A maker of compressed-air drives sells from a catalogue to builders of mixers, winches and conveyors for wet process plants. They need a reversible, inline geared air motor that can be stalled again and again without harm. It bolts by its front flange to a machine plate and sits behind that plate in a guard tube, so every hose must come from the rear.

The user has filtered, oiled air and an outside valve that reverses and stops the motor. No brake is needed. Exhaust must be able to be piped away. The surroundings are at 5 to 40 °C and are splashed with water and mild cleaner. A fitter must be able to renew wearing parts without pulling a press fit.

This is an upper-middle product: long service matters more than the lowest price, but extra work must earn its place. The maker is a machining and gear-cutting shop. The volume does not pay for casting patterns or moulds, and its lathes cannot finish the far end of a deep bore.

| Item | Target or limit |
|---|---|
| Volume | 300 a year |
| Rated output at 6 bar | 149 N m at 185 rpm, both ways |
| Average stall torque | 280 N m |
| Starting | against 149 N m from any position |
| Air use at rated output | at most 60 l/s, free air |
| Highest supply | 7 bar |
| Shaft load | 2,400 N across at mid-length, 1,900 N along |
| Output bearings | 5,000 h under that load |
| Running between overhauls | 1,000 h at full power |
| Guard tube | 130 mm bore |
| Length, rear face to shaft tip | at most 440 mm |
| Mass | at most 15 kg |
| Shaft end | 28 × 60 mm, IEC 60072; key 8 mm wide, 31 mm over key; M10 end hole |
| Flange | six M8 on an 87 mm circle, one 4 mm dowel, 70 h7 pilot 2 mm high |
| Ports, ISO 228 | two G3/4 inlets, one G1 exhaust |

# The design

**What the shaft asks of the air**

149 N m at 185 rpm is 2.9 kW. An air motor gives most power near half its free speed, where torque is about half the stall torque. The 280 N m stall target therefore fits the rated point.

Stall torque varies with rotor position. I estimate 8.2 to 15.1 N m at the rotor. The upper value, through 23.59:1 with about 3% loss, gives 345 N m. That sizes the drive line at 6 bar, not the 280 N m average; 7 bar raises it to 402 N m.

**Fitting the power into the tube**

| Choice | Alternative at the limits | Decision |
|---|---|---|
| Motor | Five radial pistons, 30 mm bore and 20 mm stroke, displace 71 cm³ a turn and crowd a 130 mm tube | Five vanes: 5 × 25.3 = 127 cm³ |
| Reduction | One stage with a 12-tooth sun gives 7.75:1; the rotor grows from 90 to 274 mm and the motor to about 546 mm | Two planetary stages |
| Vane lift | Coil springs make 262,000 strokes an hour at rated speed | Inlet air under the vanes |
| Front output bearing | A 6206 under 6.5 kN lasts about 2,800 h | NU 206 roller bearing |
| Gear barrel | Aluminium would lose 0.063 mm of the ring gear's grip at 80 °C | Stainless steel, which loses 0.029 mm |

Both stages use 21-tooth suns, 30-tooth planets and one 81-tooth ring, module 1. Each gives 1 + 81/21 = 4.857, together 23.59:1. The rotor turns at 4,365 rpm.

**Moving the vanes and the air**

A 62 mm rotor sits 4.455 mm off centre in a 71 mm bore, leaving 0.045 mm at the narrowest point. At stall, 0.6 MPa × 127 cm³ / 2π gives 12.1 N m, or about 280 N m at the shaft after gear losses.

The laminate vanes are 4 mm thick and 24.5 mm high at mid-length. At full stroke about 15 mm of that height stays in the slot. Grooves in both end plates feed air under them; 0.6 MPa × 89.7 × 2 mm gives 108 N of lift.

Each inlet ends in two 9 mm passages in the cylinder's thick wall, 127 mm² together. Exhaust leaves through the thin wall into a 6 mm ring space under the sleeve, then returns to the rear. No port breaks the side. Exhaust may reach about −30 °C, so the O-rings are low-temperature NBR. Damp air would ice up there; the user's dew point must be asked.

Two 6203 bearings carry the rotor. An estimated 2.6 kN of side load puts 2.6 × 65/122 = 1.39 kN on the rear one, for about 1,400 h. A selected shim sets 0.075 mm behind the rotor and leaves 0.025 mm in front. A wave spring takes up bearing play.

**Keeping the gears straight**

At 345 N m each output planet loads its pin with 345/(3 × 0.0255) = 4.5 kN. Overhung, a 10 mm pin would bend over 0.1 mm at its tip, more than the backlash allowance. Each carrier is therefore a one-piece cage that holds its pins at both ends.

The second-stage faces are 28 mm wide. Contact stress is about 610 MPa on the ring, against some 700 MPa for steel at 30 HRC. At the first stage's 15 mm it would be about 830 MPa. At 7 bar the 28 mm faces see about 660 MPa, too close for an estimate; load sharing must be worked out, or harder stock used. The ring is cut after hardening, so no quench distorts it.

It is shrunk 0.10 mm tight into the barrel. It must hold 345 − 15 = 330 N m; I estimate 380 N m for the loosest fit at 80 °C, after the 3% that the pin holes cost, with retaining compound in reserve. The M95 × 1.5 joint behind it then carries only the motor's 15 N m.

At 7 bar the ring must hold 385 N m, which is more than that grip, so twelve 4 mm stainless pins cross the joint. Without any help from the shrink fit they share 385/0.046 = 8.4 kN. That is 55 MPa in shear and about 48 MPa on the barrel's wall, or some 190 MPa where the short pins tilt, against about 205 MPa for 304. That margin is thin: uneven loading and fatigue at the holes are still to be calculated, and thicker pins fitted if needed. The pins stand between the two rows of planets, where no teeth work. Their holes take 48 of the 289 mm round the joint, and what is left of both walls carries the torque at under 10 MPa. Shrink tension makes the barrel yield only at the holes' edges.

The output spline has 63 fine teeth. Its root clears the 30 mm journal, yet 4 mm of carrier remains beside each pin. With three quarters of the teeth bearing, flank pressure is about 55 MPa.

**Carrying the user's shaft load**

The output bearings stand 31 mm apart. The front one sees 2,400 × 83.7/31 = 6.5 kN. The rear 6206 sees 4.1 kN across plus 1.9 kN along, equivalent to 4.8 kN, and lasts about 6,900 h; the NU 206 lasts about 50,000 h.

Inward thrust passes through the shaft circlip to the 6206. Outward pull passes through the end washer and carrier hub. The pressed collar is both the seal's running surface and the hub's shoulder.

**Shapes for a machining shop**

| Pieces | Material | Process and consequence |
|---|---|---|
| Body, cap, cover, middle ring | aluminium 6061-T6 | Turned, milled where needed; the body's deep bore and floor are finished together on the mill |
| Front housing, sleeve, seal holder | stainless steel 304 | Turned; pilot, seal holder's seat and output bearing seats share one chucking; pin holes are reamed through barrel and ring together |
| Cylinder, end plates | cast iron | Turned from continuous-cast bar, milled and ground |
| Rotor, carriers, ring gear | alloy steel 42CrMo4 | Cut from pre-hardened stock; no later quench |
| Suns, planets | case-hardening steel 16MnCr5 | Hobbed and case-hardened; each needs hob run-out |
| Output shaft, collar | stainless steel 420 | Turned, hardened and ground |
| Vanes | phenolic laminate | Milled from sheet ground to thickness |
| Thrust washers | phosphor bronze | Laser-cut |
| Rotor spacer, end washer, bearing spacers | alloy steel 42CrMo4 | Turned; rotor spacer faces ground parallel |
| Cap gasket | fibre jointing | Cut on a steel-rule die |

Bearings, needle cages, hardened pins and washers, stainless ring pins, seals, circlips, screws, shim, wave spring and key are bought. There are no cables.

**Closing it, and opening it for vanes**

1. Build rotor, vanes, cylinder and end plates as a cartridge, with the chosen shim.
2. Clamp it to the body's floor with three M5 screws. At about 4.5 kN each they give 13.5 kN, against 0.7 MPa × 3,959 mm² = 2.8 kN of air.
3. Shrink the ring into the housing and pin it; fit the 6206, the output stage, the NU 206, the collar and the seal in its holder.
4. Stand the housing gear end up, lay in the first stage and screw on the motor.
5. Add sleeve, gasket, cap and cover from the rear.

For new vanes, the rear parts come off, the motor unscrews and the cartridge slides out. The rear rotor bearing slides off with its plate; pressed parts stay together.

Pressed straight into the housing, the shaft seal would have to be prised out. It is pressed into a holder instead, which only an O-ring grips, and the two are renewed together. With the motor off its machine plate and the front circlip out, two M3 screws draw the holder; a second circlip keeps the bearings in place.

**Check against the brief**

| Target | Verdict |
|---|---|
| 149 N m at 185 rpm; 280 N m stall | To be tested both ways, with repeated stalls |
| Start against 149 N m | To be tested; at the worst position 8.2 N m × 23.59, less about 10% friction at rest, gives some 175 N m |
| Air, 60 l/s | To be tested; 5 × 19.4 cm³ × 72.75 turns/s × 7 bar absolute is 49 l/s, about 52 with leakage |
| 7 bar | To be tested. The clamp load suffices, but the stall peak rises to 345 × 7/6 = 402 N m, of which the ring gear must hold about 385 N m, slightly more than its estimated grip. If it slipped, a winch would drop its load, so twelve pins between ring and barrel back it up; that they carry the 385 N m alone isn't shown yet. Key, pin walls and ring teeth are open too |
| Shaft load; 5,000 h | Met by calculation; 6,900 h at 185 rpm for the weaker bearing |
| 1,000 h at full power | Rotor bearings meet it by calculation, at 1,400 h; vane wear to be tested |
| Tube, 130 mm | Met, 115 mm |
| Length, 440 mm | Met, 391 mm |
| Mass, 15 kg | Met by estimate, 13.5 kg; to be weighed |
| Shaft, flange and ports | Met: shaft 28 × 60 mm, 31 mm over the 8 mm key, M10; six M8 and a 4 mm dowel hole on 87 mm, pilot 70 h7 × 2 mm; two G3/4, one G1 |
| Rear hoses, piped exhaust | Met; all three ports are in the rear face |
| Wearing parts without pulling a press fit | Met singly for the vanes, the rear rotor bearing and the shaft seal with its holder. The rotor seal and the other bearings are pressed or held by pressed parts; for them singly it is missed. Ready-pressed cartridges and gear ends would avoid the press, but are dearer spares; the buyer must be asked whether they will do, or those seats need slide fits |
| Splashing, 5 to 40 °C | To be tested; the shaft seal's lip faces the gears, so it needs a dust lip too, which isn't in the model yet |
| 300 a year | Suits bar work; not costed |

The 36 mm key is a weak spot. At 345 N m it carries 24.6 kN on about 84 mm², or 293 MPa, and 342 MPa at 7 bar, so the user's hub must be tempered steel and a tight fit. Buyers haven't agreed to that; a 50 mm key would fit and cut it to 228 MPa. The carrier's 4 mm pin walls are also highly stressed, at an estimated 630 MPa with the tightest press. Such stock yields at about 650 MPa, so the press must be eased or the wall thickened, and its life under repeated stalls at 402 N m worked out. Grease can be renewed only with the motor open.

design.py (build123d, millimetres) builds the pieces and their assembly, and ends with product, the parts list, where each made piece names the folder of its shop programs. Its other words: bodies: what moves as one, the first standing still; joins: how the copies of a body hold; joints: a tree, each at 0 in the pose drawn; holds_by: the pair that keeps a setting, or hand, or load; flexible: thin and springy; couples: gears, screws, belts and cables; followers: pushed along until they touch; order: each copy with the way it comes from, and how far; show: about six seconds of the product at work; planet: wheels on a carrier; in_place: wound, tied or threaded where it sits; yearly: how many are made in a year; spec: the ratings, loads, sizes and flows of such a product; drives: what moves each axis; tolerances: datums, sizes and fits that matter, by piece. Part 1 of 2:

FILE: design.py
"""Inline geared air motor: a reversible five-vane motor and a two-stage planetary reducer, 185 rpm and 149 N m at 6 bar."""

from math import acos, atan2, cos, degrees, pi, radians, sin, sqrt, tan

from build123d import *


# Outside: diameters, and heights above the rear face
CAP_D, COVER_H, COVER_ROUND, SEAM, SEAM_ROUND = 100, 9, 4, 0.5, 0.8
SHOULDER_D, SHOULDER_Z, SHOULDER_ROUND, SHOULDER_BLEND = 113, 40, 2.5, 3.5
SLEEVE_D, SLEEVE_Z, SLEEVE_L = 115, 53, 116
BLACK_CORD, BLACK_GAP = 4, 3.2
RING_D, RING_TOP_D, RING_H, RING_LAND = 110, 101, 8.6, 3.5
BARREL_D, BARREL_L = 100, 86
NECK_D, NECK_L, NECK_BLEND = 72, 35, 3
FLANGE_D, FLANGE_L, FLANGE_BEVEL, FLANGE_BEVEL_ANGLE = 100, 23, 3.5, 30
MOUNT_CIRCLE, MOUNT_COUNT, MOUNT_ANGLE, MOUNT_DOWEL_ANGLE = 87, 6, 30, 170
MOUNT_THREAD, MOUNT_DOWEL_D = 8, 4
PILOT_D, PILOT_H = 70, 2  # h7 mounting pilot
SHAFT_D, SHAFT_END_L, SHAFT_TIP_Z = 28, 60, 391  # shaft end 28 x 60 to IEC 60072
KEY_W, KEY_H, KEY_L, KEYWAY_DEPTH, KEY_FROM_TIP, KEY_ANGLE = 8, 7, 36, 4, 5.5, 5  # DIN 6885 A
KEY_BEVEL_L, KEY_BEVEL = 3, 0.8  # a lead-in for the hub, ground on the key's front end
KEYWAY_W, KEYWAY_L = 7.97, 36.2  # P9 across, which grips the key
TAPE_W, TAPE_T = 22, 0.15
END_THREAD, END_THREAD_L, END_HOLE_L, CENTRE_D, CENTRE_ANGLE = 10, 20, 26, 12.5, 60  # tapped end hole with a centre cone
EDGE, LEAD_IN = 0.3, 0.5

# Fits and threads
PILOT_PLAY, CARTRIDGE_PLAY, RING_PRESS, SUN_PRESS, COLLAR_PRESS = 0.06, 0.08, 0.1, 0.04, 0.04  # on the diameter
BEARING_GRIP, SPLINE_FLOAT = 0.01, 0.2  # journals ground to m5; room at the end of a spline
PITCH = {3: 0.5, 5: 0.8, 6: 1, 8: 1.25, 10: 1.5, 12: 1.75, 95: 1.5}  # ISO 261
DOWEL_D, DOWEL_TIGHT, DOWEL_IN_IRON, DOWEL_CLOSE, DOWEL_FREE = 5, 4.98, 4.99, 5.02, 5.1  # reamed for ISO 2338 m6; grey iron takes a lighter press
DOWEL_L, LONG_DOWEL_L, DOWEL_DEPTH, LONG_DOWEL_DEPTH = 12, 28, 6.5, 7.5
CAP_HEADS = {5: (8.5, 4), 6: (10, 5)}  # ISO 4762: head and key
DOWEL_R, DOWEL_ANGLE = 32, -32  # clocks cover, cap, body and rear plate
GAP_DOWEL_R, GAP_DOWEL_ANGLE = 37.5, 77  # beside the rotor's narrowest gap, which it fixes between plate and cylinder

# Port cover and rear cap; angles of ports, screws and air ways count to both sides of the narrowest gap, which lies toward +y
# The ports stand 47 apart, with sealing faces for ISO 1179 studs and room for their hexagons, 32 and 41 across flats.
INLET_THREAD, INLET_PITCH, INLET_R, INLET_ANGLE = 26.44, 1.814, 28.5, 55  # G3/4 to ISO 228
EXHAUST_THREAD, EXHAUST_PITCH, EXHAUST_AT = 33.25, 2.309, (0, -24.5)  # G1 to ISO 228, for a pipe or a full-size silencer
CORD, CORD_DEPTH, CORD_GROOVE_W, INLET_SEAL_D, EXHAUST_SEAL_D, FEED_SEAL_D = 2, 1.5, 2.65, 33, 40, 20  # O-ring seats
SPIGOT_D, COVER_L = 96, 19
SCREW_R, SCREW_ANGLES, SCREW_D, SCREW_L, SCREW_HOLE, SCREW_SINK_D, SCREW_SINK = 41, (18, 108, 140), 6, 40, 6.6, 11, 10.5
SCREW_THREAD_L, SCREW_DRILL_L = 11, 12.7
INLET_WELL_D, EXHAUST_WELL_D, WELL_DEPTH = 24, 28, 16
FEED_D, FEED_R, FEED_ANGLE = 15, 32, 39
PLENUM_W, PLENUM_RUN, PLENUM_R, NUT_POCKET_D, NUT_POCKET = 24, 14, 32, 25, 5.5
COLLAR_H, COLLAR_BORE, COLLAR_FUNNEL, COLLAR_GROOVE_AT = 6.5, 96, 3, 2
SLEEVE_BORE, SLEEVE_LIP, SLEEVE_PLAY, LIP_GROOVE_AT = 110, 6, 0.1, 2
RAMP_L = 1.5  # the lead-in that a seal slides over
GASKET_T, GASKET_PLAY = 0.5, 0.5

# Motor body
BODY_Z, BODY_D, WAIST_D, BODY_BORE, BODY_FLOOR, NUT_ROOM_D = 41, 102, 98, 88, 15, 34
RETURN_W, RETURN_R, RETURN_DEPTH, SCALLOP_R, SCALLOP_DEPTH = 38, 40, 32, 44, 13  # the exhaust's way back past floor and rear plate
SPANNER_D, SPANNER_DEPTH, SPANNER_ANGLE = 8, 6, 70  # holes for a DIN 1810 B hook spanner, 95 to 100
JOINT_THREAD, JOINT_L, JOINT_ROOT_D, JOINT_RELIEF_D, JOINT_RELIEF_W = 95, 11, 93, 95.4, 3  # M95 x 1.5

# Vane cartridge: three tie screws clamp plates and cylinder on the body's floor, metal to metal, with 4.5 kN each against 2.8 kN of air at 7 bar
TIE_R, TIE_ANGLES, TIE_L, TIE_HOLE, TIE_SINK_D, TIE_SINK = 39.5, (0, 90, 180), 120, 5.3, 9.5, 11  # from +x, in the cylinder's thick wall
REAR_PLATE_T, REAR_PLATE_HOLE, PLATE_RELIEF_D, PLATE_RELIEF = 18, 21.2, 33, 1
FRONT_PLATE_HOLE, PLATE_WALL, PLATE_GROOVE_AT = 20.2, 3.5, 3
CYLINDER_BORE, CYLINDER_L, ROTOR_D, ROTOR_GAP, END_PLAY = 71, 90, 62, 0.045, 0.1
REAR_GAP = 0.075  # the rear plate's share of the end play at rest; the air's side load centres the rear bearing, which draws the rotor back
PASSAGE_D, PASSAGE_R, PASSAGE_ANGLES, FEED_POCKET, PASSAGE_DEPTH = 9, 38, (30, 48), 13, 13.5
PORT_D, PORT_R, PORT_ANGLE, PORT_W, PORT_COUNT, PORT_PITCH = 32, 23.5, 47, 10, 3, 20  # crescent inlet ports
OUTLET_L, OUTLET_W, OUTLET_COUNT = 17, 11, 4
LIFT_R, LIFT_ANGLES, LIFT_W, LIFT_DEPTH = 14.5, (22, 135), 3.2, 2  # grooves that keep inlet air under a vane all through its working stroke
VENT_D, VENT_AT, VENT_GROOVE_W, VENT_GROOVE = 3.5, 3, 6.35, 1.5  # leads leak air from behind the rotor's seal, outside the cylinder, to the outlets
VENT_END_R = 12.5  # where the vent of each end plate ends
VANE_COUNT, VANE_T, VANE_H, VANE_END_H, VANE_L, VANE_CORNER = 5, 4, 24.5, 18.5, 89.7, 3  # 60% stays in the slot; air enters by the cut corners
SLOT_W, SLOT_SPARE, SLOT_ANGLE, SLOT_LIP = 4.1, 0.5, 90, 0.4
ROTOR_BEARING, ROTOR_RACE_D, ROTOR_NECK_D, REAR_JOURNAL_L, FRONT_JOURNAL_L = (17, 40, 12), 24.4, 20, 11, 14.5  # 6203
ROTOR_SPACER = (17.05, 21)  # bore and outside
ROTOR_SHIM = (17.1, 24, 0.3)  # bore, outside, mean thickness; chosen from 0.1 to 0.5 in steps of 0.01, it shares the rotor's end play between the plates
WAVE_SPRING, WAVE_FREE = (33.5, 39.6, 2), 3.05  # bore, outside, fitted height; it takes up both rotor bearings' play
WAVE_T, WAVE_COUNT, WAVE_GAP = 0.36, 4, 10  # its strip, its waves, and the degrees between its ends
ROTOR_SEAL, ROTOR_CLIP = (20, 35, 6), (16.2, 1.1, 1, 2.3)  # DIN 3760; DIN 471: groove, its width, thickness, breadth
SEAL_CLIP, SEAL_CLIP_EDGE = (37, 1.6, 1.5, -3.4), 0.9  # DIN 472; it backs the rotor's seal against pressure in the exhaust
NUT_THREAD, NUT_THREAD_L, NUT_RELIEF_D, NUT_RELIEF_W = 12, 20, 9.4, 3
NUT_AF, NUT_H, NUT_COLLAR, NUT_WASHER = 18, 10.8, (16.9, 3.6), (13, 24, 2.5)  # ISO 7040, ISO 7089
ROTOR_SPLINE, ROTOR_SPLINE_L, ROTOR_WAIST_D = (0.6, 19), 11, 9.7  # involute spline: module, teeth

# Reducer: (1 + 81 / 21) squared = 23.59 to 1
MODULE, PRESSURE_ANGLE, SUN_TEETH, PLANET_TEETH, RING_TEETH, PLANET_COUNT = 1, 20, 21, 30, 81, 3
BACKLASH, SPLINE_PLAY, FIRST_FACE, SECOND_FACE = 0.05, 0.03, 15, 28
RING_GEAR_D, RING_GEAR_L, RING_GEAR_RELIEF_D, RING_GEAR_RELIEF, SKIRT_ROUND, SKIRT_GAP = 92, 69.5, 84, 5, 0.6, 0.5
PIN_D, PIN_TIGHT, PIN_FREE, FIRST_PIN_L, SECOND_PIN_L = 10, 9.97, 10.03, 28, 45
RING_PIN_D, RING_PIN_L, RING_PIN_HOLE, RING_PIN_COUNT = 4, 8, 3.98, 12  # they hold the ring gear in the barrel at 385 N m, even if the shrink fit slips
CAGE_D, CAGE_L, PLANET_BORE, WASHER_BORE, WASHER_D, WASHER_T, SIDE_PLAY = 14, 13, 14.03, 10.1, 24, 1, 0.1
CARRIER_D, CARRIER_ROOM_D, SUN_ROOM_D, FIRST_DISC_T, SECOND_DISC_T = 75, 78, 32, 6, 10
WINDOW_W, WINDOW_ROUND, WINDOW_FLOOR_R = 37, 5, 7.5  # the planets' rooms
CHEEK_T, CHEEK_BOSS_D, CHEEK_BOSS_H = 5, 64, 2.26  # the boss keeps its thrust washer centred at the widest end play
SMALL_SCREW, SMALL_THREAD_L, SMALL_DRILL_L = 5, 10, 13
THRUST_BORE, THRUST_T, THRUST_FLOAT = 64.4, 2.66, 0.4
FIRST_HUB_D, FIRST_HUB_H, SUN_STUB_D, SUN_STUB_L, SUN_BORE, SUN_HUB_D, SUN_OVERHANG = 30, 5, 21.6, 9, 12, 18.2, 1
SUN_MOUTH_D = 11.7  # the first sun's chamfer clears the fillet of the rotor's waist
SUN_WASHER, SUN_SCREW_L, SHAFT_SCREW_L = (5.3, 15, 1.2), 10, 12  # washer to ISO 7093
SECOND_HUB_D, SECOND_HUB_H, RUNNING_GAP = 40, 4.3, 0.8
OUTPUT_SPLINE = (0.5, 63)  # fine teeth just clear of the journal leave the carrier a 4 mm wall at its pins; 55 MPa on the flanks at the highest torque
END_WASHER_D, END_WASHER_T, END_RECESS_D, END_RECESS = 32.8, 3, 33, 3.5

# Output bearings. Under 2,400 N across and 1,900 N along the shaft, at 185 rpm, the 6206 (4.8 kN) lasts 6,900 h and the NU 206 (6.5 kN) 50,000 h.
OUTPUT_BEARING, BALL_RACE_D, ROLLER_RACE_D, LIP_BORE = (30, 62, 16), 40.3, 37.5, 56  # 6206 and NU 206
INNER_SPACER, OUTER_SPACER, SPACER_L = (30.1, 36), (56, 61.9), 15  # bore and outside
BORE_CLIP = (65, 2.15, 2, -5.5)  # DIN 472: groove, its width, thickness, breadth
SHAFT_CLIP = (28.6, 1.6, 1.5, 3.5)  # DIN 471; it takes the load with which the end screw clamps the hub on the collar
SHAFT_SEAL = (38, 52, 7)  # it runs on the shaft collar, in a holder that slides out from between two circlips in the bearings' bore
HOLDER_GROOVE_AT, PULL_THREAD, PULL_THREAD_L, PULL_DRILL_L = 0.8, 3, 2.5, 3  # two tapped holes to draw the holder by
SHAFT_STEP_SUNK, SHAFT_BLEND = 2, 0.5  # the shaft's own step lies inside the collar, whose face is the hub's shoulder


def polar(r, angle):
    return r * cos(radians(angle)), r * sin(radians(angle))


def both_sides(r, *angles):
    """The places of an air way for forward and for reverse running."""
    return [polar(r, 90 - side * angle) for side in (1, -1) for angle in angles]


def tip_d(module, count):
    return module * (count + 2)


def spline_bore(module, count):
    """An internal spline's teeth are short, to clear the root fillets of the hobbed ones."""
    return round(module * (count - 1.2), 1)


def row(count):
    """Heights of a row of air ports above the cylinder's rear face."""
    return [CYLINDER_L / 2 + PORT_PITCH * (k - (count - 1) / 2) for k in range(count)]


def window_h(face):
    return face + 2 * (WASHER_T + SIDE_PLAY)


# The stack, from the rear face forward
CAP_Z = COVER_H + SEAM
RING_Z = SLEEVE_Z + SLEEVE_L + BLACK_GAP
HOUSING_Z = RING_Z + RING_H + BLACK_GAP
REAR_PLATE_Z = BODY_Z + BODY_FLOOR
SHIM_Z = REAR_PLATE_Z + ROTOR_BEARING[2]
CYLINDER_Z = REAR_PLATE_Z + REAR_PLATE_T
ROTOR_Z = CYLINDER_Z + REAR_GAP
ROTOR_SEAL_Z = CYLINDER_Z + CYLINDER_L + PLATE_WALL
SEAL_CLIP_Z = ROTOR_SEAL_Z + ROTOR_SEAL[2]
WAVE_SPRING_Z = SEAL_CLIP_Z + SEAL_CLIP[1] + SEAL_CLIP_EDGE
FRONT_BEARING_Z = WAVE_SPRING_Z + WAVE_SPRING[2]
GEAR_FLOOR_Z = FRONT_BEARING_Z + ROTOR_BEARING[2]
RING_GEAR_Z = GEAR_FLOOR_Z + SKIRT_GAP
FIRST_SUN_Z = FRONT_BEARING_Z + FRONT_JOURNAL_L
CHEEK_RISE = THRUST_T + THRUST_FLOAT - CHEEK_BOSS_H + CHEEK_T
FIRST_CARRIER_Z = GEAR_FLOOR_Z + CHEEK_RISE
FIRST_DISC_TOP = window_h(FIRST_FACE) + FIRST_DISC_T
SECOND_CARRIER_Z = FIRST_CARRIER_Z + FIRST_DISC_TOP + CHEEK_RISE
SECOND_DISC_TOP = window_h(SECOND_FACE) + SECOND_DISC_T
FIRST_CARRIER_L, SECOND_CARRIER_L = FIRST_DISC_TOP + FIRST_HUB_H, SECOND_DISC_TOP + SECOND_HUB_H
SECOND_SUN_Z = FIRST_CARRIER_Z + FIRST_CARRIER_L - SUN_STUB_L
SHAFT_Z = SECOND_CARRIER_Z + window_h(SECOND_FACE) + END_RECESS
END_WASHER_Z = SHAFT_Z - END_WASHER_T
OUTPUT_BEARING_Z = SECOND_CARRIER_Z + SECOND_CARRIER_L
SHAFT_CLIP_Z = OUTPUT_BEARING_Z + OUTPUT_BEARING[2]
CLIP_Z = OUTPUT_BEARING_Z + 2 * OUTPUT_BEARING[2] + SPACER_L
SEAL_Z = CLIP_Z + BORE_CLIP[2]
BORE_CLIPS_Z = (CLIP_Z, SEAL_Z + SHAFT_SEAL[2])

# Lengths within the pieces, each from its own origin
CAP_SOCKET, CAP_FLOOR, CAP_SEAT = COVER_L - CAP_Z, BODY_Z - GASKET_T - CAP_Z, SLEEVE_Z - CAP_Z
CAP_L, COLLAR_D = CAP_SEAT + COLLAR_H, SLEEVE_BORE - SLEEVE_PLAY
BODY_PILOT_L, BODY_SHOULDER, BODY_L = SLEEVE_Z + COLLAR_H - BODY_Z, RING_Z - BODY_Z, HOUSING_Z + JOINT_L - BODY_Z
SLEEVE_ROOM_L, SLEEVE_LIP_BORE = SLEEVE_L - SLEEVE_LIP, BODY_D + SLEEVE_PLAY
LIP_SEAT = SLEEVE_Z + SLEEVE_ROOM_L - BODY_Z
FLANGE_BACK, FLANGE_FACE = BARREL_L + NECK_L, BARREL_L + NECK_L + FLANGE_L
HOUSING_L = FLANGE_FACE + PILOT_H
RING_SEAT, BEARING_SEAT = RING_GEAR_Z + RING_GEAR_L - HOUSING_Z, OUTPUT_BEARING_Z - HOUSING_Z
CEILING = SECOND_CARRIER_Z + SECOND_DISC_TOP + RUNNING_GAP - HOUSING_Z
SKIRT_L, RING_GEAR_BORE = HOUSING_Z + JOINT_L - RING_GEAR_Z, MODULE * (RING_TEETH - 2)
CARTRIDGE_D, ROTOR_L = BODY_BORE - CARTRIDGE_PLAY, CYLINDER_L - END_PLAY
FRONT_PLATE_T, SPRING_SEAT, SEAL_SEAT = (GEAR_FLOOR_Z - z for z in (CYLINDER_Z + CYLINDER_L, WAVE_SPRING_Z, ROTOR_SEAL_Z))
OFFSET = (CYLINDER_BORE - ROTOR_D) / 2 - ROTOR_GAP
FIRST_SUN_L = FIRST_CARRIER_Z + WASHER_T + SIDE_PLAY + FIRST_FACE - FIRST_SUN_Z
SECOND_SUN_L = SECOND_CARRIER_Z + WASHER_T + SIDE_PLAY + SECOND_FACE - SECOND_SUN_Z
SUN_HUB_L = FIRST_SUN_L - FIRST_FACE - SUN_OVERHANG
ROTOR_SPACER_L, FRONT_SHOULDER = ROTOR_Z - SHIM_Z - ROTOR_SHIM[2], FRONT_BEARING_Z - ROTOR_Z
NUT_SHOULDER, SUN_SEAT = SHIM_Z - ROTOR_Z - REAR_JOURNAL_L, FRONT_SHOULDER + FRONT_JOURNAL_L
ROTOR_TAIL, ROTOR_TIP = NUT_SHOULDER - NUT_THREAD_L, SUN_SEAT + FIRST_SUN_L + SPLINE_FLOAT
SHAFT_L, SHAFT_SPLINE_L, SHAFT_COLLAR_L = SHAFT_TIP_Z - SHAFT_Z, OUTPUT_BEARING_Z - SPLINE_FLOAT - SHAFT_Z, SHAFT_TIP_Z - SHAFT_END_L - CLIP_Z
SHAFT_STEP, KEY_MIDDLE = SHAFT_L - SHAFT_END_L - SHAFT_STEP_SUNK, SHAFT_L - KEY_FROM_TIP - KEY_L / 2
ROTOR_JOURNAL_D, SHAFT_JOURNAL_D = ROTOR_BEARING[0] + BEARING_GRIP, OUTPUT_BEARING[0] + BEARING_GRIP
REAR_JOURNAL_D = ROTOR_BEARING[0]  # j5: clamped by the nut, the rear bearing slides off with its plate for a vane change
SHAFT_COLLAR_BORE, INNER_SPACER_L = SHAFT_JOURNAL_D - COLLAR_PRESS, SPACER_L - SHAFT_CLIP[2]
ORBIT_R, STAGE_RATIO = MODULE * (SUN_TEETH + PLANET_TEETH) / 2, 1 + RING_TEETH / SUN_TEETH
PLANET_ANGLES = [k * 360 / PLANET_COUNT for k in range(PLANET_COUNT)]
PINS_AT = [polar(ORBIT_R, angle) for angle in PLANET_ANGLES]
RING_PIN_Z = (FIRST_CARRIER_Z + FIRST_FACE + SECOND_CARRIER_Z) / 2 + WASHER_T + SIDE_PLAY  # midway between the two rows of planets
RING_PIN_HOLE_L = (BARREL_D - RING_GEAR_BORE) / 2 + 1
RING_PIN_ANGLES = [(k + 0.5) * 360 / RING_PIN_COUNT for k in range(RING_PIN_COUNT)]
SEAL_HOLDER_D = OUTPUT_BEARING[1] - PILOT_PLAY
PULLS_AT = [(side * (SHAFT_SEAL[1] + SEAL_HOLDER_D) / 4, 0) for side in (-1, 1)]
SCREWS_AT, TIES_AT = both_sides(SCREW_R, *SCREW_ANGLES), [polar(TIE_R, angle) for angle in TIE_ANGLES]
DOWEL_AT, GAP_DOWEL_AT = polar(DOWEL_R, DOWEL_ANGLE), polar(GAP_DOWEL_R, GAP_DOWEL_ANGLE)
FRONT_DOWEL_AT = polar(GAP_DOWEL_R, 180 - GAP_DOWEL_ANGLE)
MOUNTS_AT = [polar(MOUNT_CIRCLE / 2, MOUNT_ANGLE + k * 360 / MOUNT_COUNT) for k in range(MOUNT_COUNT)]
MOUNT_DOWEL_AT = polar(MOUNT_CIRCLE / 2, MOUNT_DOWEL_ANGLE)
INLETS_AT, FEEDS_AT, PASSAGES_AT = both_sides(INLET_R, INLET_ANGLE), both_sides(FEED_R, FEED_ANGLE), both_sides(PASSAGE_R, *PASSAGE_ANGLES)
PLENUM_ENDS = [(side * PLENUM_RUN / 2, -PLENUM_R) for side in (-1, 1)]
SPANNERS_AT, VENT_L = both_sides(COLLAR_BORE / 2, SPANNER_ANGLE), CARTRIDGE_D / 2 - VENT_END_R
SLOT_ANGLES = [SLOT_ANGLE + k * 360 / VANE_COUNT for k in range(VANE_COUNT)]
SLOT_END_R, SLOT_MIDDLE_R = ROTOR_D / 2 - VANE_END_H - SLOT_SPARE, ROTOR_D / 2 - VANE_H - SLOT_SPARE
LIP_APEX_R = sqrt((ROTOR_D / 2) ** 2 - (SLOT_W / 2 + SLOT_LIP) ** 2) - SLOT_W / 2 - SLOT_LIP
VANE_ROOT_R = ((VANE_L / 2) ** 2 + (VANE_H - VANE_END_H) ** 2) / (2 * (VANE_H - VANE_END_H))
VANE_HEEL = (VANE_L / 2 - VANE_CORNER, VANE_ROOT_R - VANE_H - sqrt(VANE_ROOT_R ** 2 - (VANE_L / 2 - VANE_CORNER) ** 2))

# Grooves: root diameter, lower flank, upper flank
COLLAR_GROOVE = (SLEEVE_BORE - 2 * CORD_DEPTH, CAP_SEAT + COLLAR_GROOVE_AT, CAP_SEAT + COLLAR_GROOVE_AT + CORD_GROOVE_W)
LIP_GROOVE = (BODY_D - 2 * CORD_DEPTH, LIP_SEAT + LIP_GROOVE_AT, LIP_SEAT + LIP_GROOVE_AT + CORD_GROOVE_W)
PLATE_GROOVE = (BODY_BORE - 2 * CORD_DEPTH, PLATE_GROOVE_AT, PLATE_GROOVE_AT + CORD_GROOVE_W)
HOLDER_GROOVE = (OUTPUT_BEARING[1] - 2 * CORD_DEPTH, HOLDER_GROOVE_AT, HOLDER_GROOVE_AT + CORD_GROOVE_W)
BODY_RELIEF = (JOINT_ROOT_D, BODY_SHOULDER, BODY_SHOULDER + JOINT_RELIEF_W)
BODY_GROOVE = (JOINT_ROOT_D, BODY_SHOULDER + RING_H + (BLACK_GAP - BLACK_CORD) / 2, BODY_SHOULDER + RING_H + (BLACK_GAP + BLACK_CORD) / 2)
HOUSING_RELIEF = (JOINT_RELIEF_D, JOINT_L, JOINT_L + JOINT_RELIEF_W)
HOUSING_GROOVES = [(BORE_CLIP[0], z - HOUSING_Z, z - HOUSING_Z + BORE_CLIP[1]) for z in BORE_CLIPS_Z]
ROTOR_GROOVE = (ROTOR_CLIP[0], GEAR_FLOOR_Z - ROTOR_Z, GEAR_FLOOR_Z - ROTOR_Z + ROTOR_CLIP[1])
SEAL_GROOVE = (SEAL_CLIP[0], GEAR_FLOOR_Z - SEAL_CLIP_Z - SEAL_CLIP[1], GEAR_FLOOR_Z - SEAL_CLIP_Z)
SHAFT_GROOVE = (SHAFT_CLIP[0], SHAFT_CLIP_Z - SHAFT_Z, SHAFT_CLIP_Z - SHAFT_Z + SHAFT_CLIP[1])
NUT_RELIEF = (NUT_RELIEF_D, NUT_SHOULDER - NUT_RELIEF_W, NUT_SHOULDER)


def contour(*corners):
    """A turned contour through corners (diameter, z), (diameter, z, "C", chamfer) or (diameter, z, "R", fillet).
    It gives points (radius, z, arc); arc is the radius that leads there, positive anticlockwise, 0 for a line."""
    spots, points = [Vector(c[0] / 2, c[1]) for c in corners], []
    for k, (corner, spot) in enumerate(zip(corners, spots)):
        if len(corner) == 2:
            points.append((spot.X, spot.Y, 0))
            continue
        come, go = (spot - spots[k - 1]).normalized(), (spots[(k + 1) % len(spots)] - spot).normalized()
        turn, size = atan2(come.cross(go).Z, come.dot(go)), corner[3]
        back, arc = (size, 0) if corner[2] == "C" else (size * tan(abs(turn) / 2), size * turn / abs(turn))
        start, end = spot - come * back, spot + go * back
        points += [(start.X, start.Y, 0), (end.X, end.Y, arc)]
    return points


def bush(bore, outside, length, edge=EDGE):
    return contour((bore, 0, "C", edge), (outside, 0, "C", edge), (outside, length, "C", edge), (bore, length, "C", edge))


# Half sections of the turned pieces: out along the rear face, up the outside, back down the bore
BROKEN, LED = ("C", EDGE), ("C", LEAD_IN)
COVER_SECTION = contour(
    (0, 0), (CAP_D, 0, "R", COVER_ROUND), (CAP_D, COVER_H, "R", SEAM_ROUND), (SPIGOT_D - PILOT_PLAY, COVER_H),
    (SPIGOT_D - PILOT_PLAY, COVER_L, *LED), (0, COVER_L))
CAP_SECTION = contour(
    (0, CAP_SOCKET), (SPIGOT_D, CAP_SOCKET), (SPIGOT_D, 0, *LED), (CAP_D, 0, *BROKEN),
    (CAP_D, SHOULDER_Z - CAP_Z, "R", SHOULDER_BLEND), (SHOULDER_D, SHOULDER_Z - CAP_Z, "R", SHOULDER_ROUND),
    (SHOULDER_D, CAP_SEAT), (COLLAR_D, CAP_SEAT), (COLLAR_D, CAP_L, *LED), (COLLAR_BORE, CAP_L, "C", COLLAR_FUNNEL),
    (COLLAR_BORE, CAP_FLOOR), (0, CAP_FLOOR))
BODY_SECTION = contour(
    (NUT_ROOM_D, 0), (COLLAR_BORE - PILOT_PLAY, 0, *LED), (COLLAR_BORE - PILOT_PLAY, BODY_PILOT_L), (WAIST_D, BODY_PILOT_L + RAMP_L),
    (WAIST_D, LIP_SEAT - 2 * RAMP_L), (BODY_D, LIP_SEAT), (BODY_D, BODY_SHOULDER, *LED), (JOINT_THREAD, BODY_SHOULDER), (JOINT_THREAD, BODY_L, "C", 1),
    (BODY_BORE + 2 * LEAD_IN, BODY_L), (BODY_BORE, BODY_L - RAMP_L), (BODY_BORE, BODY_FLOOR), (NUT_ROOM_D, BODY_FLOOR))
SLEEVE_SECTION = contour(
    (SLEEVE_BORE, RAMP_L), (SLEEVE_BORE + 2 * LEAD_IN, 0), (SLEEVE_D, 0, *BROKEN), (SLEEVE_D, SLEEVE_L, *LED), (SLEEVE_LIP_BORE + 2 * LEAD_IN, SLEEVE_L),
    (SLEEVE_LIP_BORE, SLEEVE_L - 2 * LEAD_IN), (SLEEVE_LIP_BORE, SLEEVE_ROOM_L, *LED), (SLEEVE_BORE, SLEEVE_ROOM_L, "R", 1))
RING_SECTION = contour((JOINT_THREAD, 0), (RING_D, 0, *BROKEN), (RING_D, RING_LAND), (RING_TOP_D, RING_H), (JOINT_THREAD, RING_H))
HOUSING_SECTION = contour(
    (JOINT_THREAD, 0), (BARREL_D, 0, *BROKEN), (BARREL_D, BARREL_L, *LED), (NECK_D, BARREL_L, "R", NECK_BLEND),
    (NECK_D, FLANGE_BACK, "R", NECK_BLEND), (FLANGE_D, FLANGE_BACK, *LED), (FLANGE_D, FLANGE_FACE - FLANGE_BEVEL),
    (FLANGE_D - 2 * FLANGE_BEVEL * tan(radians(FLANGE_BEVEL_ANGLE)), FLANGE_FACE), (PILOT_D, FLANGE_FACE), (PILOT_D, HOUSING_L, *LED),
    (OUTPUT_BEARING[1] + 2 * LEAD_IN, HOUSING_L), (OUTPUT_BEARING[1], HOUSING_L - RAMP_L), (OUTPUT_BEARING[1], BEARING_SEAT),
    (LIP_BORE, BEARING_SEAT), (LIP_BORE, CEILING), (CARRIER_ROOM_D, CEILING, "R", 2), (CARRIER_ROOM_D, RING_SEAT),
    (RING_GEAR_D, RING_SEAT), (RING_GEAR_D, HOUSING_RELIEF[2], "C", 0.7), (JOINT_THREAD, HOUSING_RELIEF[2]))
REAR_PLATE_SECTION = contour(
    (ROTOR_BEARING[1], 0, *LED), (CARTRIDGE_D, 0, *LED), (CARTRIDGE_D, REAR_PLATE_T, *BROKEN), (REAR_PLATE_HOLE, REAR_PLATE_T, *BROKEN),
    (REAR_PLATE_HOLE, ROTOR_BEARING[2] + PLATE_RELIEF), (PLATE_RELIEF_D, ROTOR_BEARING[2] + PLATE_RELIEF), (PLATE_RELIEF_D, ROTOR_BEARING[2]),
    (ROTOR_BEARING[1], ROTOR_BEARING[2]))
FRONT_PLATE_SECTION = contour(
    (ROTOR_BEARING[1], 0, *LED), (CARTRIDGE_D, 0, *BROKEN), (CARTRIDGE_D, FRONT_PLATE_T, *BROKEN), (FRONT_PLATE_HOLE, FRONT_PLATE_T, *BROKEN),
    (FRONT_PLATE_HOLE, SEAL_SEAT), (ROTOR_SEAL[1], SEAL_SEAT), (ROTOR_SEAL[1], SPRING_SEAT, *BROKEN), (ROTOR_BEARING[1], SPRING_SEAT))
CYLINDER_SECTION = contour((0, 0), (CARTRIDGE_D, 0, *BROKEN), (CARTRIDGE_D, CYLINDER_L, *BROKEN), (0, CYLINDER_L))
ROTOR_SECTION = contour(
    (0, ROTOR_TAIL), (NUT_THREAD, ROTOR_TAIL, "C", 1.2), (NUT_THREAD, NUT_SHOULDER), (REAR_JOURNAL_D, NUT_SHOULDER, *LED),
    (REAR_JOURNAL_D, 0), (ROTOR_D, 0), (ROTOR_D, ROTOR_L), (ROTOR_NECK_D, ROTOR_L), (ROTOR_NECK_D, FRONT_SHOULDER - RAMP_L),
    (ROTOR_NECK_D - 2 * EDGE, FRONT_SHOULDER), (ROTOR_JOURNAL_D, FRONT_SHOULDER), (ROTOR_JOURNAL_D, SUN_SEAT, *BROKEN),
    (ROTOR_WAIST_D, SUN_SEAT, "R", 1), (ROTOR_WAIST_D, ROTOR_TIP - ROTOR_SPLINE_L, "R", 1), (tip_d(*ROTOR_SPLINE), ROTOR_TIP - ROTOR_SPLINE_L),
    (tip_d(*ROTOR_SPLINE), ROTOR_TIP, *LED), (0, ROTOR_TIP))
RING_GEAR_SECTION = contour(
    (RING_GEAR_RELIEF_D, 0), (BODY_BORE - PILOT_PLAY, 0, *BROKEN), (BODY_BORE - PILOT_PLAY, SKIRT_L, "R", SKIRT_ROUND), (RING_GEAR_D + RING_PRESS, SKIRT_L, *BROKEN),
    (RING_GEAR_D + RING_PRESS, RING_GEAR_L, *LED), (RING_GEAR_RELIEF_D, RING_GEAR_L), (RING_GEAR_RELIEF_D, RING_GEAR_L - RING_GEAR_RELIEF),
    (RING_GEAR_BORE, RING_GEAR_L - RING_GEAR_RELIEF), (RING_GEAR_BORE, RING_GEAR_RELIEF, *LED), (RING_GEAR_RELIEF_D, RING_GEAR_RELIEF))
FIRST_SUN_SECTION = contour(
    (0, 0), (SUN_HUB_D, 0, *BROKEN), (SUN_HUB_D, SUN_HUB_L), (tip_d(MODULE, SUN_TEETH), SUN_HUB_L),
    (tip_d(MODULE, SUN_TEETH), FIRST_SUN_L, *LED), (0, FIRST_SUN_L))
SECOND_SUN_SECTION = contour(
    (SUN_BORE, 0), (SUN_STUB_D + SUN_PRESS, 0, *BROKEN), (SUN_STUB_D + SUN_PRESS, SUN_STUB_L), (tip_d(MODULE, SUN_TEETH), SUN_STUB_L),
    (tip_d(MODULE, SUN_TEETH), SECOND_SUN_L, *LED), (SUN_BORE, SECOND_SUN_L))
CHEEK_CORNERS = ((CHEEK_BOSS_D, -CHEEK_T), (CHEEK_BOSS_D, CHEEK_BOSS_H - CHEEK_T), (CARRIER_D, CHEEK_BOSS_H - CHEEK_T, *BROKEN))
FIRST_CARRIER_SECTION = contour(
    (0, window_h(FIRST_FACE)), (SUN_ROOM_D, window_h(FIRST_FACE)), (SUN_ROOM_D, -CHEEK_T, *BROKEN), *CHEEK_CORNERS, (CARRIER_D, FIRST_DISC_TOP, *BROKEN),
    (FIRST_HUB_D, FIRST_DISC_TOP), (FIRST_HUB_D, FIRST_CARRIER_L, *LED), (0, FIRST_CARRIER_L))
SECOND_CARRIER_SECTION = contour(
    (0, window_h(SECOND_FACE) + END_RECESS), (END_RECESS_D, window_h(SECOND_FACE) + END_RECESS), (END_RECESS_D, -CHEEK_T, *BROKEN), *CHEEK_CORNERS,
    (CARRIER_D, SECOND_DISC_TOP, "C", 1), (SECOND_HUB_D, SECOND_DISC_TOP), (SECOND_HUB_D, SECOND_CARRIER_L, "C", 1), (0, SECOND_CARRIER_L))
SHAFT_SECTION = contour(
    (0, 0), (tip_d(*OUTPUT_SPLINE), 0, *LED), (tip_d(*OUTPUT_SPLINE), SHAFT_SPLINE_L), (SHAFT_JOURNAL_D, SHAFT_SPLINE_L),
    (SHAFT_JOURNAL_D, SHAFT_STEP - RAMP_L), (SHAFT_JOURNAL_D - 2 * EDGE, SHAFT_STEP), (SHAFT_D, SHAFT_STEP, "R", SHAFT_BLEND), (SHAFT_D, SHAFT_L, "C", 1), (0, SHAFT_L))
HOLDER_RAMP_SECTION = contour(  # leads the holder's O-ring past the front circlip's groove
    (OUTPUT_BEARING[1] - 2 * LEAD_IN, HOUSING_GROOVES[1][1] - 2 * RAMP_L), (OUTPUT_BEARING[1] + 2 * LEAD_IN, HOUSING_GROOVES[1][1]),
    (OUTPUT_BEARING[1] + 2 * LEAD_IN, HOUSING_GROOVES[1][1] + BORE_CLIP[2]), (OUTPUT_BEARING[1] - 2 * LEAD_IN, HOUSING_GROOVES[1][1] + BORE_CLIP[2]))
SHAFT_COLLAR_SECTION = contour(
    (SHAFT_COLLAR_BORE, 0, *LED), (SHAFT_SEAL[0], 0, *BROKEN), (SHAFT_SEAL[0], SHAFT_COLLAR_L - RAMP_L), (SHAFT_SEAL[0] - 2 * LEAD_IN, SHAFT_COLLAR_L),
    (SHAFT_COLLAR_BORE, SHAFT_COLLAR_L, *BROKEN))


# Sketches and features that several pieces share
def half_section(points):
    with BuildSketch(Plane.XZ, mode=Mode.PRIVATE) as sketch:
        with BuildLine():
            for (r0, z0, _), (r1, z1, arc) in zip(points, points[1:] + points[:1]):
                if arc:
                    RadiusArc((r0, z0), (r1, z1), -arc)
                else:
                    Line((r0, z0), (r1, z1))
        make_face()
    return sketch.sketch


def groove_section(groove, mouth_d):
    root_d, low, high = groove
    return half_section(contour((root_d, low), (mouth_d, low), (mouth_d, high), (root_d, high)))


def teeth(module, count, play, bore=None, stub_d=None):
    """Involute teeth, one of them on +x. With bore, the opening of an internal gear or spline whose tips stand on that diameter."""
    pitch_r, pressure = module * count / 2, radians(PRESSURE_ANGLE)
    base_r, low, high = pitch_r * cos(pressure), bore / 2 if bore else pitch_r - module, stub_d / 2 if stub_d else pitch_r + module
    crest = high + module / 4 if bore and not stub_d else high
    root = low if bore else low - module / 4
    thickness = pi * module / 2 + (play if bore else -play)

    def half_angle(r):
        roll = acos(min(base_r / r, 1))
        return degrees(thickness / 2 / pitch_r + tan(pressure) - pressure - tan(roll) + roll)

    start = max(base_r, low)
    radii = [start + (high - start) * share for share in (0, 0.12, 0.35, 0.65, 1)]
    step, foot = 360 / count, half_angle(low)
    with BuildSketch(mode=Mode.PRIVATE) as sketch:
        with BuildLine(mode=Mode.PRIVATE) as tooth:
            for side in (-1, 1):
                Spline(*[polar(r, side * half_angle(r)) for r in radii])
                if start > low:
                    Line(polar(low, side * foot), polar(start, side * foot))
            ThreePointArc(polar(high, -half_angle(high)), (crest, 0), polar(high, half_angle(high)))
            ThreePointArc(polar(low, foot), polar(root, step / 2), polar(low, step - foot))
        add(Face(Wire([edge.rotate(Axis.Z, k * step) for k in range(count) for edge in tooth.edges()])))
    return sketch.sketch


def tapped_hole(thread, thread_l, drill_l):
    """A blind tapped hole that runs down from z = 0."""
    with BuildPart(mode=Mode.PRIVATE) as hole:
        core = round(thread - PITCH[thread], 1)
        revolve(half_section(contour((0, -drill_l), (core, -drill_l), (core, -thread_l), (thread, -thread_l), (thread, 0), (0, 0))))
    return hole.part


def channel(start, end, width):
    """A straight slot with round ends."""
    with BuildSketch(mode=Mode.PRIVATE) as sketch:
        SlotCenterPoint((Vector(start) + Vector(end)) / 2, end, width)
    return sketch.sketch


def kidneys(r, angles, width):
    """A curved slot to each side of the narrowest gap."""
    with BuildSketch(mode=Mode.PRIVATE) as sketch:
        for start in (90 + angles[0], 90 - angles[1]):
            with BuildLine(mode=Mode.PRIVATE):
                arc = CenterArc((0, 0), r, start, angles[1] - angles[0])
            SlotArc(arc, width)
    return sketch.sketch


def exhaust_slot(r):
    """The exhaust's way, from that radius outward through the rim on the thin wall's side."""
    return channel((0, -r), (0, -SLEEVE_D), RETURN_W)


def vent_groove(start, end):
    """A shallow groove along the cartridge's rim, between two heights."""
    with BuildPart(mode=Mode.PRIVATE) as groove:
        extrude(Plane.XZ.offset(CARTRIDGE_D / 2) * channel((0, start), (0, end), VENT_GROOVE_W), VENT_GROOVE, both=True)
    return groove.part


def outlets(base):
    with BuildSketch(Plane.XZ, mode=Mode.PRIVATE) as sketch:
        with Locations(*[(0, base + z) for z in row(OUTLET_COUNT)]):
            SlotOverall(OUTLET_L, OUTLET_W)
    return sketch.sketch


def top(z):
    return Plane.XY.offset(z)


def ring_pin_places(r, z):
    """Places on the axes of the ring gear's pins, at that radius and facing outward."""
    return [Plane((*polar(r, angle), z), z_dir=(*polar(1, angle), 0)).location for angle in RING_PIN_ANGLES]


def underside(z, *places):
    """Places for holes that are drilled upward."""
    return [Location((x, y, z), (180, 0, 0)) for x, y in places]


UPRIGHT = (Align.CENTER, Align.CENTER, Align.MIN)
HANGING = (Align.CENTER, Align.CENTER, Align.MAX)


# Housings
def make_port_cover():
    with BuildPart() as cover:
        revolve(half_section(COVER_SECTION))
        with Locations(top(COVER_L)):
            with Locations(*INLETS_AT):
                CounterBoreHole(INLET_THREAD / 2, INLET_SEAL_D / 2, CORD_DEPTH)
            with Locations(EXHAUST_AT):
                CounterBoreHole(EXHAUST_THREAD / 2, EXHAUST_SEAL_D / 2, CORD_DEPTH)
            with Locations(DOWEL_AT):
                Hole(DOWEL_TIGHT / 2, DOWEL_DEPTH)
        for places, thread in ((INLETS_AT, INLET_THREAD), ([EXHAUST_AT], EXHAUST_THREAD)):
            with Locations(*underside(0, *places)):
                CounterSinkHole(thread / 2, thread / 2 + EDGE, counter_sink_angle=90)
        with Locations(*underside(0, *SCREWS_AT)):
            CounterBoreHole(SCREW_HOLE / 2, SCREW_SINK_D / 2, SCREW_SINK)
    return cover.part


def make_rear_cap():
    with BuildPart() as cap:
        revolve(half_section(CAP_SECTION))
        revolve(groove_section(COLLAR_GROOVE, SHOULDER_D), mode=Mode.SUBTRACT)
        with Locations(*underside(CAP_SOCKET, *INLETS_AT)):
            Hole(INLET_WELL_D / 2, WELL_DEPTH)
        with Locations(top(CAP_FLOOR)):
            Hole(NUT_POCKET_D / 2, NUT_POCKET)
            with Locations(*FEEDS_AT):
                Hole(FEED_D / 2, WELL_DEPTH)
        extrude(top(CAP_FLOOR) * channel(*PLENUM_ENDS, PLENUM_W), -WELL_DEPTH, mode=Mode.SUBTRACT)
        with Locations(EXHAUST_AT):
            Hole(EXHAUST_WELL_D / 2)
        with Locations(*SCREWS_AT):
            Hole(SCREW_HOLE / 2)
        with Locations(*underside(CAP_SOCKET, DOWEL_AT)):
            CounterSinkHole(DOWEL_FREE / 2, DOWEL_FREE / 2 + LEAD_IN, DOWEL_DEPTH, 90)
        with Locations((*DOWEL_AT, CAP_FLOOR)):
            CounterSinkHole(DOWEL_FREE / 2, DOWEL_FREE / 2 + LEAD_IN, LONG_DOWEL_DEPTH, 90)
    return cap.part


def make_motor_body():
    with BuildPart() as body:
        revolve(half_section(BODY_SECTION))
        for groove in (LIP_GROOVE, BODY_RELIEF, BODY_GROOVE):
            revolve(groove_section(groove, SLEEVE_BORE), mode=Mode.SUBTRACT)
        extrude(exhaust_slot(RETURN_R), RETURN_DEPTH, mode=Mode.SUBTRACT)
        extrude(outlets(CYLINDER_Z - BODY_Z), BODY_D, mode=Mode.SUBTRACT)
        with Locations(*FEEDS_AT):
            Hole(FEED_D / 2)
        with Locations(*underside(0, DOWEL_AT)):
            CounterSinkHole(DOWEL_TIGHT / 2, DOWEL_TIGHT / 2 + EDGE, counter_sink_angle=90)
        with Locations(*underside(0, *TIES_AT)):
            CounterBoreHole(TIE_HOLE / 2, TIE_SINK_D / 2, TIE_SINK)
        screw_hole = tapped_hole(SCREW_D, SCREW_THREAD_L, SCREW_DRILL_L)
        with Locations(*underside(0, *SCREWS_AT)):
            add(screw_hole, mode=Mode.SUBTRACT)
        with Locations(*[Plane((*at, BODY_FLOOR / 2), z_dir=(*at, 0)) for at in SPANNERS_AT]):
            Hole(SPANNER_D / 2, SPANNER_DEPTH)
    return body.part


def make_sleeve():
    with BuildPart() as sleeve:
        revolve(half_section(SLEEVE_SECTION))
    return sleeve.part


def make_middle_ring():
    with BuildPart() as ring:
        revolve(half_section(RING_SECTION))
    return ring.part


def make_front_housing():
    with BuildPart() as housing:
        revolve(half_section(HOUSING_SECTION))
        for groove in (HOUSING_RELIEF, *HOUSING_GROOVES):
            revolve(groove_section(groove, LIP_BORE), mode=Mode.SUBTRACT)
        revolve(half_section(HOLDER_RAMP_SECTION), mode=Mode.SUBTRACT)
        with Locations(*ring_pin_places(BARREL_D / 2, RING_PIN_Z - HOUSING_Z)):
            Hole(RING_PIN_HOLE / 2, RING_PIN_HOLE_L)
        with Locations(top(FLANGE_FACE)):
            with Locations(*MOUNTS_AT):
                CounterSinkHole(MOUNT_THREAD / 2, MOUNT_THREAD / 2 + EDGE, FLANGE_L, 90)
            with Locations(MOUNT_DOWEL_AT):
                CounterSinkHole(MOUNT_DOWEL_D / 2, MOUNT_DOWEL_D / 2 + EDGE, FLANGE_L, 90)
    return housing.part


def make_cap_gasket():
    with BuildPart() as gasket:
        with BuildSketch():
            Circle((COLLAR_BORE - GASKET_PLAY) / 2)
            add(exhaust_slot(0), mode=Mode.SUBTRACT)
            for places, d in ((SCREWS_AT, SCREW_HOLE), (FEEDS_AT, FEED_D), ([DOWEL_AT], DOWEL_D + GASKET_PLAY)):
                with Locations(*places):
                    Circle(d / 2, mode=Mode.SUBTRACT)
        extrude(amount=GASKET_T)
    return gasket.part


# Vane motor
def make_cylinder():
    with BuildPart() as cylinder:
        revolve(half_section(CYLINDER_SECTION))
        with Locations(Location((0, -OFFSET, CYLINDER_L), (0, 0, -90)), Location((0, -OFFSET, 0), (180, 0, 90))):
            CounterSinkHole(CYLINDER_BORE / 2, CYLINDER_BORE / 2 + LEAD_IN, counter_sink_angle=90)
        with Locations(*PASSAGES_AT):
            Hole(PASSAGE_D / 2)
        with Locations(*TIES_AT):
            Hole(TIE_HOLE / 2)
        with Locations(*[top(z) for z in row(PORT_COUNT)]), Locations(*both_sides(PORT_R, PORT_ANGLE)):
            Cylinder(PORT_D / 2, PORT_W, mode=Mode.SUBTRACT)
        extrude(outlets(0), BODY_BORE, mode=Mode.SUBTRACT)
        add(vent_groove(row(OUTLET_COUNT)[-1], CYLINDER_L + VENT_GROOVE_W), mode=Mode.SUBTRACT)
        with Locations(*underside(0, GAP_DOWEL_AT), Location((*FRONT_DOWEL_AT, CYLINDER_L))):
            CounterSinkHole(DOWEL_IN_IRON / 2, DOWEL_IN_IRON / 2 + EDGE, DOWEL_DEPTH, 90)
    return cylinder.part


def end_plate(section, thickness):
    """What both end plates share: the bearing seat below, and the vane-lift grooves and dowel hole in the working face above."""
    with BuildPart(mode=Mode.PRIVATE) as plate:
        revolve(half_section(section))
        with BuildSketch(top(thickness)):
            add(kidneys(LIFT_R, LIFT_ANGLES, LIFT_W))
            for start, end in zip(both_sides(PASSAGE_R, PASSAGE_ANGLES[0]), both_sides(LIFT_R, PORT_ANGLE)):
                add(channel(start, end, LIFT_W))
        extrude(amount=-LIFT_DEPTH, mode=Mode.SUBTRACT)
        with Locations((*GAP_DOWEL_AT, thickness)):
            CounterSinkHole(DOWEL_CLOSE / 2, DOWEL_CLOSE / 2 + EDGE, DOWEL_DEPTH, 90)
    return plate.part


def make_rear_plate():
    """A vent leads the air that leaks along the spacer to the exhaust, past the sealed bearing."""
    with BuildPart() as plate:
        add(end_plate(REAR_PLATE_SECTION, REAR_PLATE_T))
        with Locations(*underside(0, *FEEDS_AT)):
            CounterBoreHole(FEED_D / 2, FEED_SEAL_D / 2, CORD_DEPTH, FEED_POCKET)
        with Locations(top(REAR_PLATE_T)), Locations(*PASSAGES_AT):
            Hole(PASSAGE_D / 2, PASSAGE_DEPTH)
        with Locations(Plane.XZ.offset(CARTRIDGE_D / 2)), Locations((0, SCALLOP_DEPTH)):
            Hole(VENT_D / 2, VENT_L)
        extrude(exhaust_slot(SCALLOP_R), SCALLOP_DEPTH, mode=Mode.SUBTRACT)
        with Locations(*TIES_AT):
            Hole(TIE_HOLE / 2)
        with Locations(*underside(0, DOWEL_AT)):
            CounterSinkHole(DOWEL_FREE / 2, DOWEL_FREE / 2 + LEAD_IN, LONG_DOWEL_DEPTH, 90)
    return plate.part


def make_front_plate():
    """The gear case's floor: an O-ring seals its rim, and a lip seal the rotor's neck, behind which the seat is vented."""
    with BuildPart() as plate:
        add(end_plate(FRONT_PLATE_SECTION, FRONT_PLATE_T))
        revolve(groove_section(PLATE_GROOVE, BODY_BORE), mode=Mode.SUBTRACT)
        revolve(groove_section(SEAL_GROOVE, FRONT_PLATE_HOLE), mode=Mode.SUBTRACT)
        tie_hole = tapped_hole(SMALL_SCREW, SMALL_THREAD_L, SMALL_DRILL_L)
        with Locations(top(FRONT_PLATE_T)), Locations(*TIES_AT):
            add(tie_hole, mode=Mode.SUBTRACT)
        add(vent_groove(FRONT_PLATE_T - VENT_AT, FRONT_PLATE_T + VENT_GROOVE_W), mode=Mode.SUBTRACT)
        with Locations(Plane.XZ.offset(CARTRIDGE_D / 2)), Locations((0, FRONT_PLATE_T - VENT_AT)):
            Hole(VENT_D / 2, VENT_L)
    return plate.part

def make_rotor():
    with BuildPart() as rotor:
        revolve(half_section(ROTOR_SECTION))
        for groove in (NUT_RELIEF, ROTOR_GROOVE):
            revolve(groove_section(groove, ROTOR_NECK_D), mode=Mode.SUBTRACT)
        for angle in SLOT_ANGLES:
            with BuildSketch(Plane.XZ.rotated((0, 0, angle))):
                with BuildLine():
                    floor = ThreePointArc((SLOT_END_R, 0), (SLOT_MIDDLE_R, ROTOR_L / 2), (SLOT_END_R, ROTOR_L))
                    Polyline(floor @ 1, (ROTOR_D, ROTOR_L), (ROTOR_D, 0), floor @ 0)
                make_face()
            extrude(amount=SLOT_W / 2, both=True, mode=Mode.SUBTRACT)
        with BuildSketch(), PolarLocations(LIP_APEX_R, VANE_COUNT, SLOT_ANGLE):
            Polygon((0, 0), (SLOT_W, -SLOT_W), (SLOT_W, SLOT_W), align=None)
        extrude(amount=ROTOR_L, mode=Mode.SUBTRACT)
        with BuildSketch(top(ROTOR_TIP)):
            Circle(ROTOR_JOURNAL_D / 2)
            add(teeth(*ROTOR_SPLINE, SPLINE_PLAY), mode=Mode.SUBTRACT)
        extrude(amount=-ROTOR_SPLINE_L - 2, mode=Mode.SUBTRACT)
        add(top(ROTOR_TIP) * tapped_hole(SMALL_SCREW, SMALL_THREAD_L, SMALL_DRILL_L), mode=Mode.SUBTRACT)
    return rotor.part


def make_rotor_spacer():
    return chamfered_ring(*ROTOR_SPACER, ROTOR_SPACER_L)


def make_vane():
    """Lies flat, with its running edge on the x axis and its curved root toward -y."""
    half, corner = VANE_L / 2, VANE_CORNER - VANE_END_H
    with BuildPart() as vane:
        with BuildSketch():
            with BuildLine():
                root = ThreePointArc((-VANE_HEEL[0], VANE_HEEL[1]), (0, -VANE_H), VANE_HEEL)
                Polyline(root @ 1, (half, corner), (half, -VANE_T / 2), (-half, -VANE_T / 2), (-half, corner), root @ 0)
            make_face()
        extrude(amount=VANE_T / 2, both=True)
        with Locations((0, -VANE_T / 2)):
            Cylinder(VANE_T / 2, VANE_L, rotation=(0, 90, 0))
    return vane.part


def vane_reach(angle):
    """How far from the rotor's axis a vane's edge stands when it points that way and bears on the bore."""
    across, along = polar(OFFSET, angle)
    return sqrt(((CYLINDER_BORE - VANE_T) / 2) ** 2 - across ** 2) - along + VANE_T / 2


# Reducer
def ring_teeth():
    return teeth(MODULE, RING_TEETH, BACKLASH, RING_GEAR_BORE)


def rotor_socket():
    return teeth(*ROTOR_SPLINE, SPLINE_PLAY, spline_bore(*ROTOR_SPLINE))


def sun_socket():
    return teeth(MODULE, SUN_TEETH, -BACKLASH - SUN_PRESS / 2, spline_bore(MODULE, SUN_TEETH), SUN_STUB_D)


def shaft_socket():
    return teeth(*OUTPUT_SPLINE, SPLINE_PLAY, spline_bore(*OUTPUT_SPLINE)).rotate(Axis.Z, KEY_ANGLE)


def make_ring_gear():
    with BuildPart() as gear:
        revolve(half_section(RING_GEAR_SECTION))
        extrude(ring_teeth(), RING_GEAR_L, mode=Mode.SUBTRACT)
        with Locations(*ring_pin_places(BARREL_D / 2, RING_PIN_Z - RING_GEAR_Z)):
            Hole(RING_PIN_HOLE / 2, RING_PIN_HOLE_L)
    return gear.part


def make_first_sun():
    with BuildPart() as sun:
        revolve(half_section(FIRST_SUN_SECTION))
        extrude(teeth(MODULE, SUN_TEETH, BACKLASH), FIRST_SUN_L, mode=Mode.INTERSECT)
        extrude(rotor_socket(), FIRST_SUN_L, mode=Mode.SUBTRACT)
        with Locations(*underside(0, (0, 0))):
            CounterSinkHole(ROTOR_WAIST_D / 2, SUN_MOUTH_D / 2, counter_sink_angle=90)
    return sun.part


def make_second_sun():
    """Its shortened teeth press into the first carrier; a piece of its own, so that the hob runs out."""
    with BuildPart() as sun:
        revolve(half_section(SECOND_SUN_SECTION))
        extrude(teeth(MODULE, SUN_TEETH, BACKLASH), SECOND_SUN_L, mode=Mode.INTERSECT)
    return sun.part


def planet(face):
    with BuildPart() as gear:
        revolve(half_section(bush(PLANET_BORE, tip_d(MODULE, PLANET_TEETH), face)))
        extrude(teeth(MODULE, PLANET_TEETH, BACKLASH), face, mode=Mode.INTERSECT)
    return gear.part


def make_first_planet():
    return planet(FIRST_FACE)


def make_second_planet():
    return planet(SECOND_FACE)


def carrier(section, face, spline, length):
    """A cage in one piece: the planets go in by three windows, and each pin's holes are reamed in line through both cheeks."""
    with BuildPart() as cage:
        revolve(half_section(section))
        with BuildSketch(*[Plane((*polar(WINDOW_FLOOR_R, angle), window_h(face) / 2), x_dir=(0, 0, 1), z_dir=(*polar(1, angle), 0)) for angle in PLANET_ANGLES]):
            RectangleRounded(window_h(face), WINDOW_W, WINDOW_ROUND)
        extrude(amount=CARRIER_D / 2, mode=Mode.SUBTRACT)
        extrude(spline, length, mode=Mode.SUBTRACT)
        with Locations(*PINS_AT):
            Hole(PIN_TIGHT / 2)
        with Locations(*underside(-CHEEK_T, *PINS_AT)):
            CounterSinkHole(PIN_FREE / 2, PIN_FREE / 2 + EDGE, CHEEK_T + WASHER_T, 90)
    return cage.part


def make_first_carrier():
    return carrier(FIRST_CARRIER_SECTION, FIRST_FACE, sun_socket(), FIRST_CARRIER_L)


def make_output_carrier():
    return carrier(SECOND_CARRIER_SECTION, SECOND_FACE, shaft_socket(), SECOND_CARRIER_L)


def plain_ring(bore, outside, length):
    with BuildPart() as ring:
        Cylinder(outside / 2, length, align=UPRIGHT)
        Hole(bore / 2)
    return ring.part


def chamfered_ring(bore, outside, length, edge=EDGE):
    with BuildPart() as ring:
        revolve(half_section(bush(bore, outside, length, edge)))
    return ring.part


def make_thrust_washer():
    return plain_ring(THRUST_BORE, CARRIER_D, THRUST_T)


def make_end_washer():
    return chamfered_ring(SCREW_HOLE, END_WASHER_D, END_WASHER_T)


def make_inner_spacer():
    return chamfered_ring(*INNER_SPACER, INNER_SPACER_L)


def make_outer_spacer():
    return chamfered_ring(*OUTER_SPACER, SPACER_L)


def make_shaft_collar():
    """Pressed on: it closes the roller bearing's ring and the spacer on the shaft's circlip, and is the seal's land and the hub's shoulder."""
    with BuildPart() as collar:
        revolve(half_section(SHAFT_COLLAR_SECTION))
    return collar.part
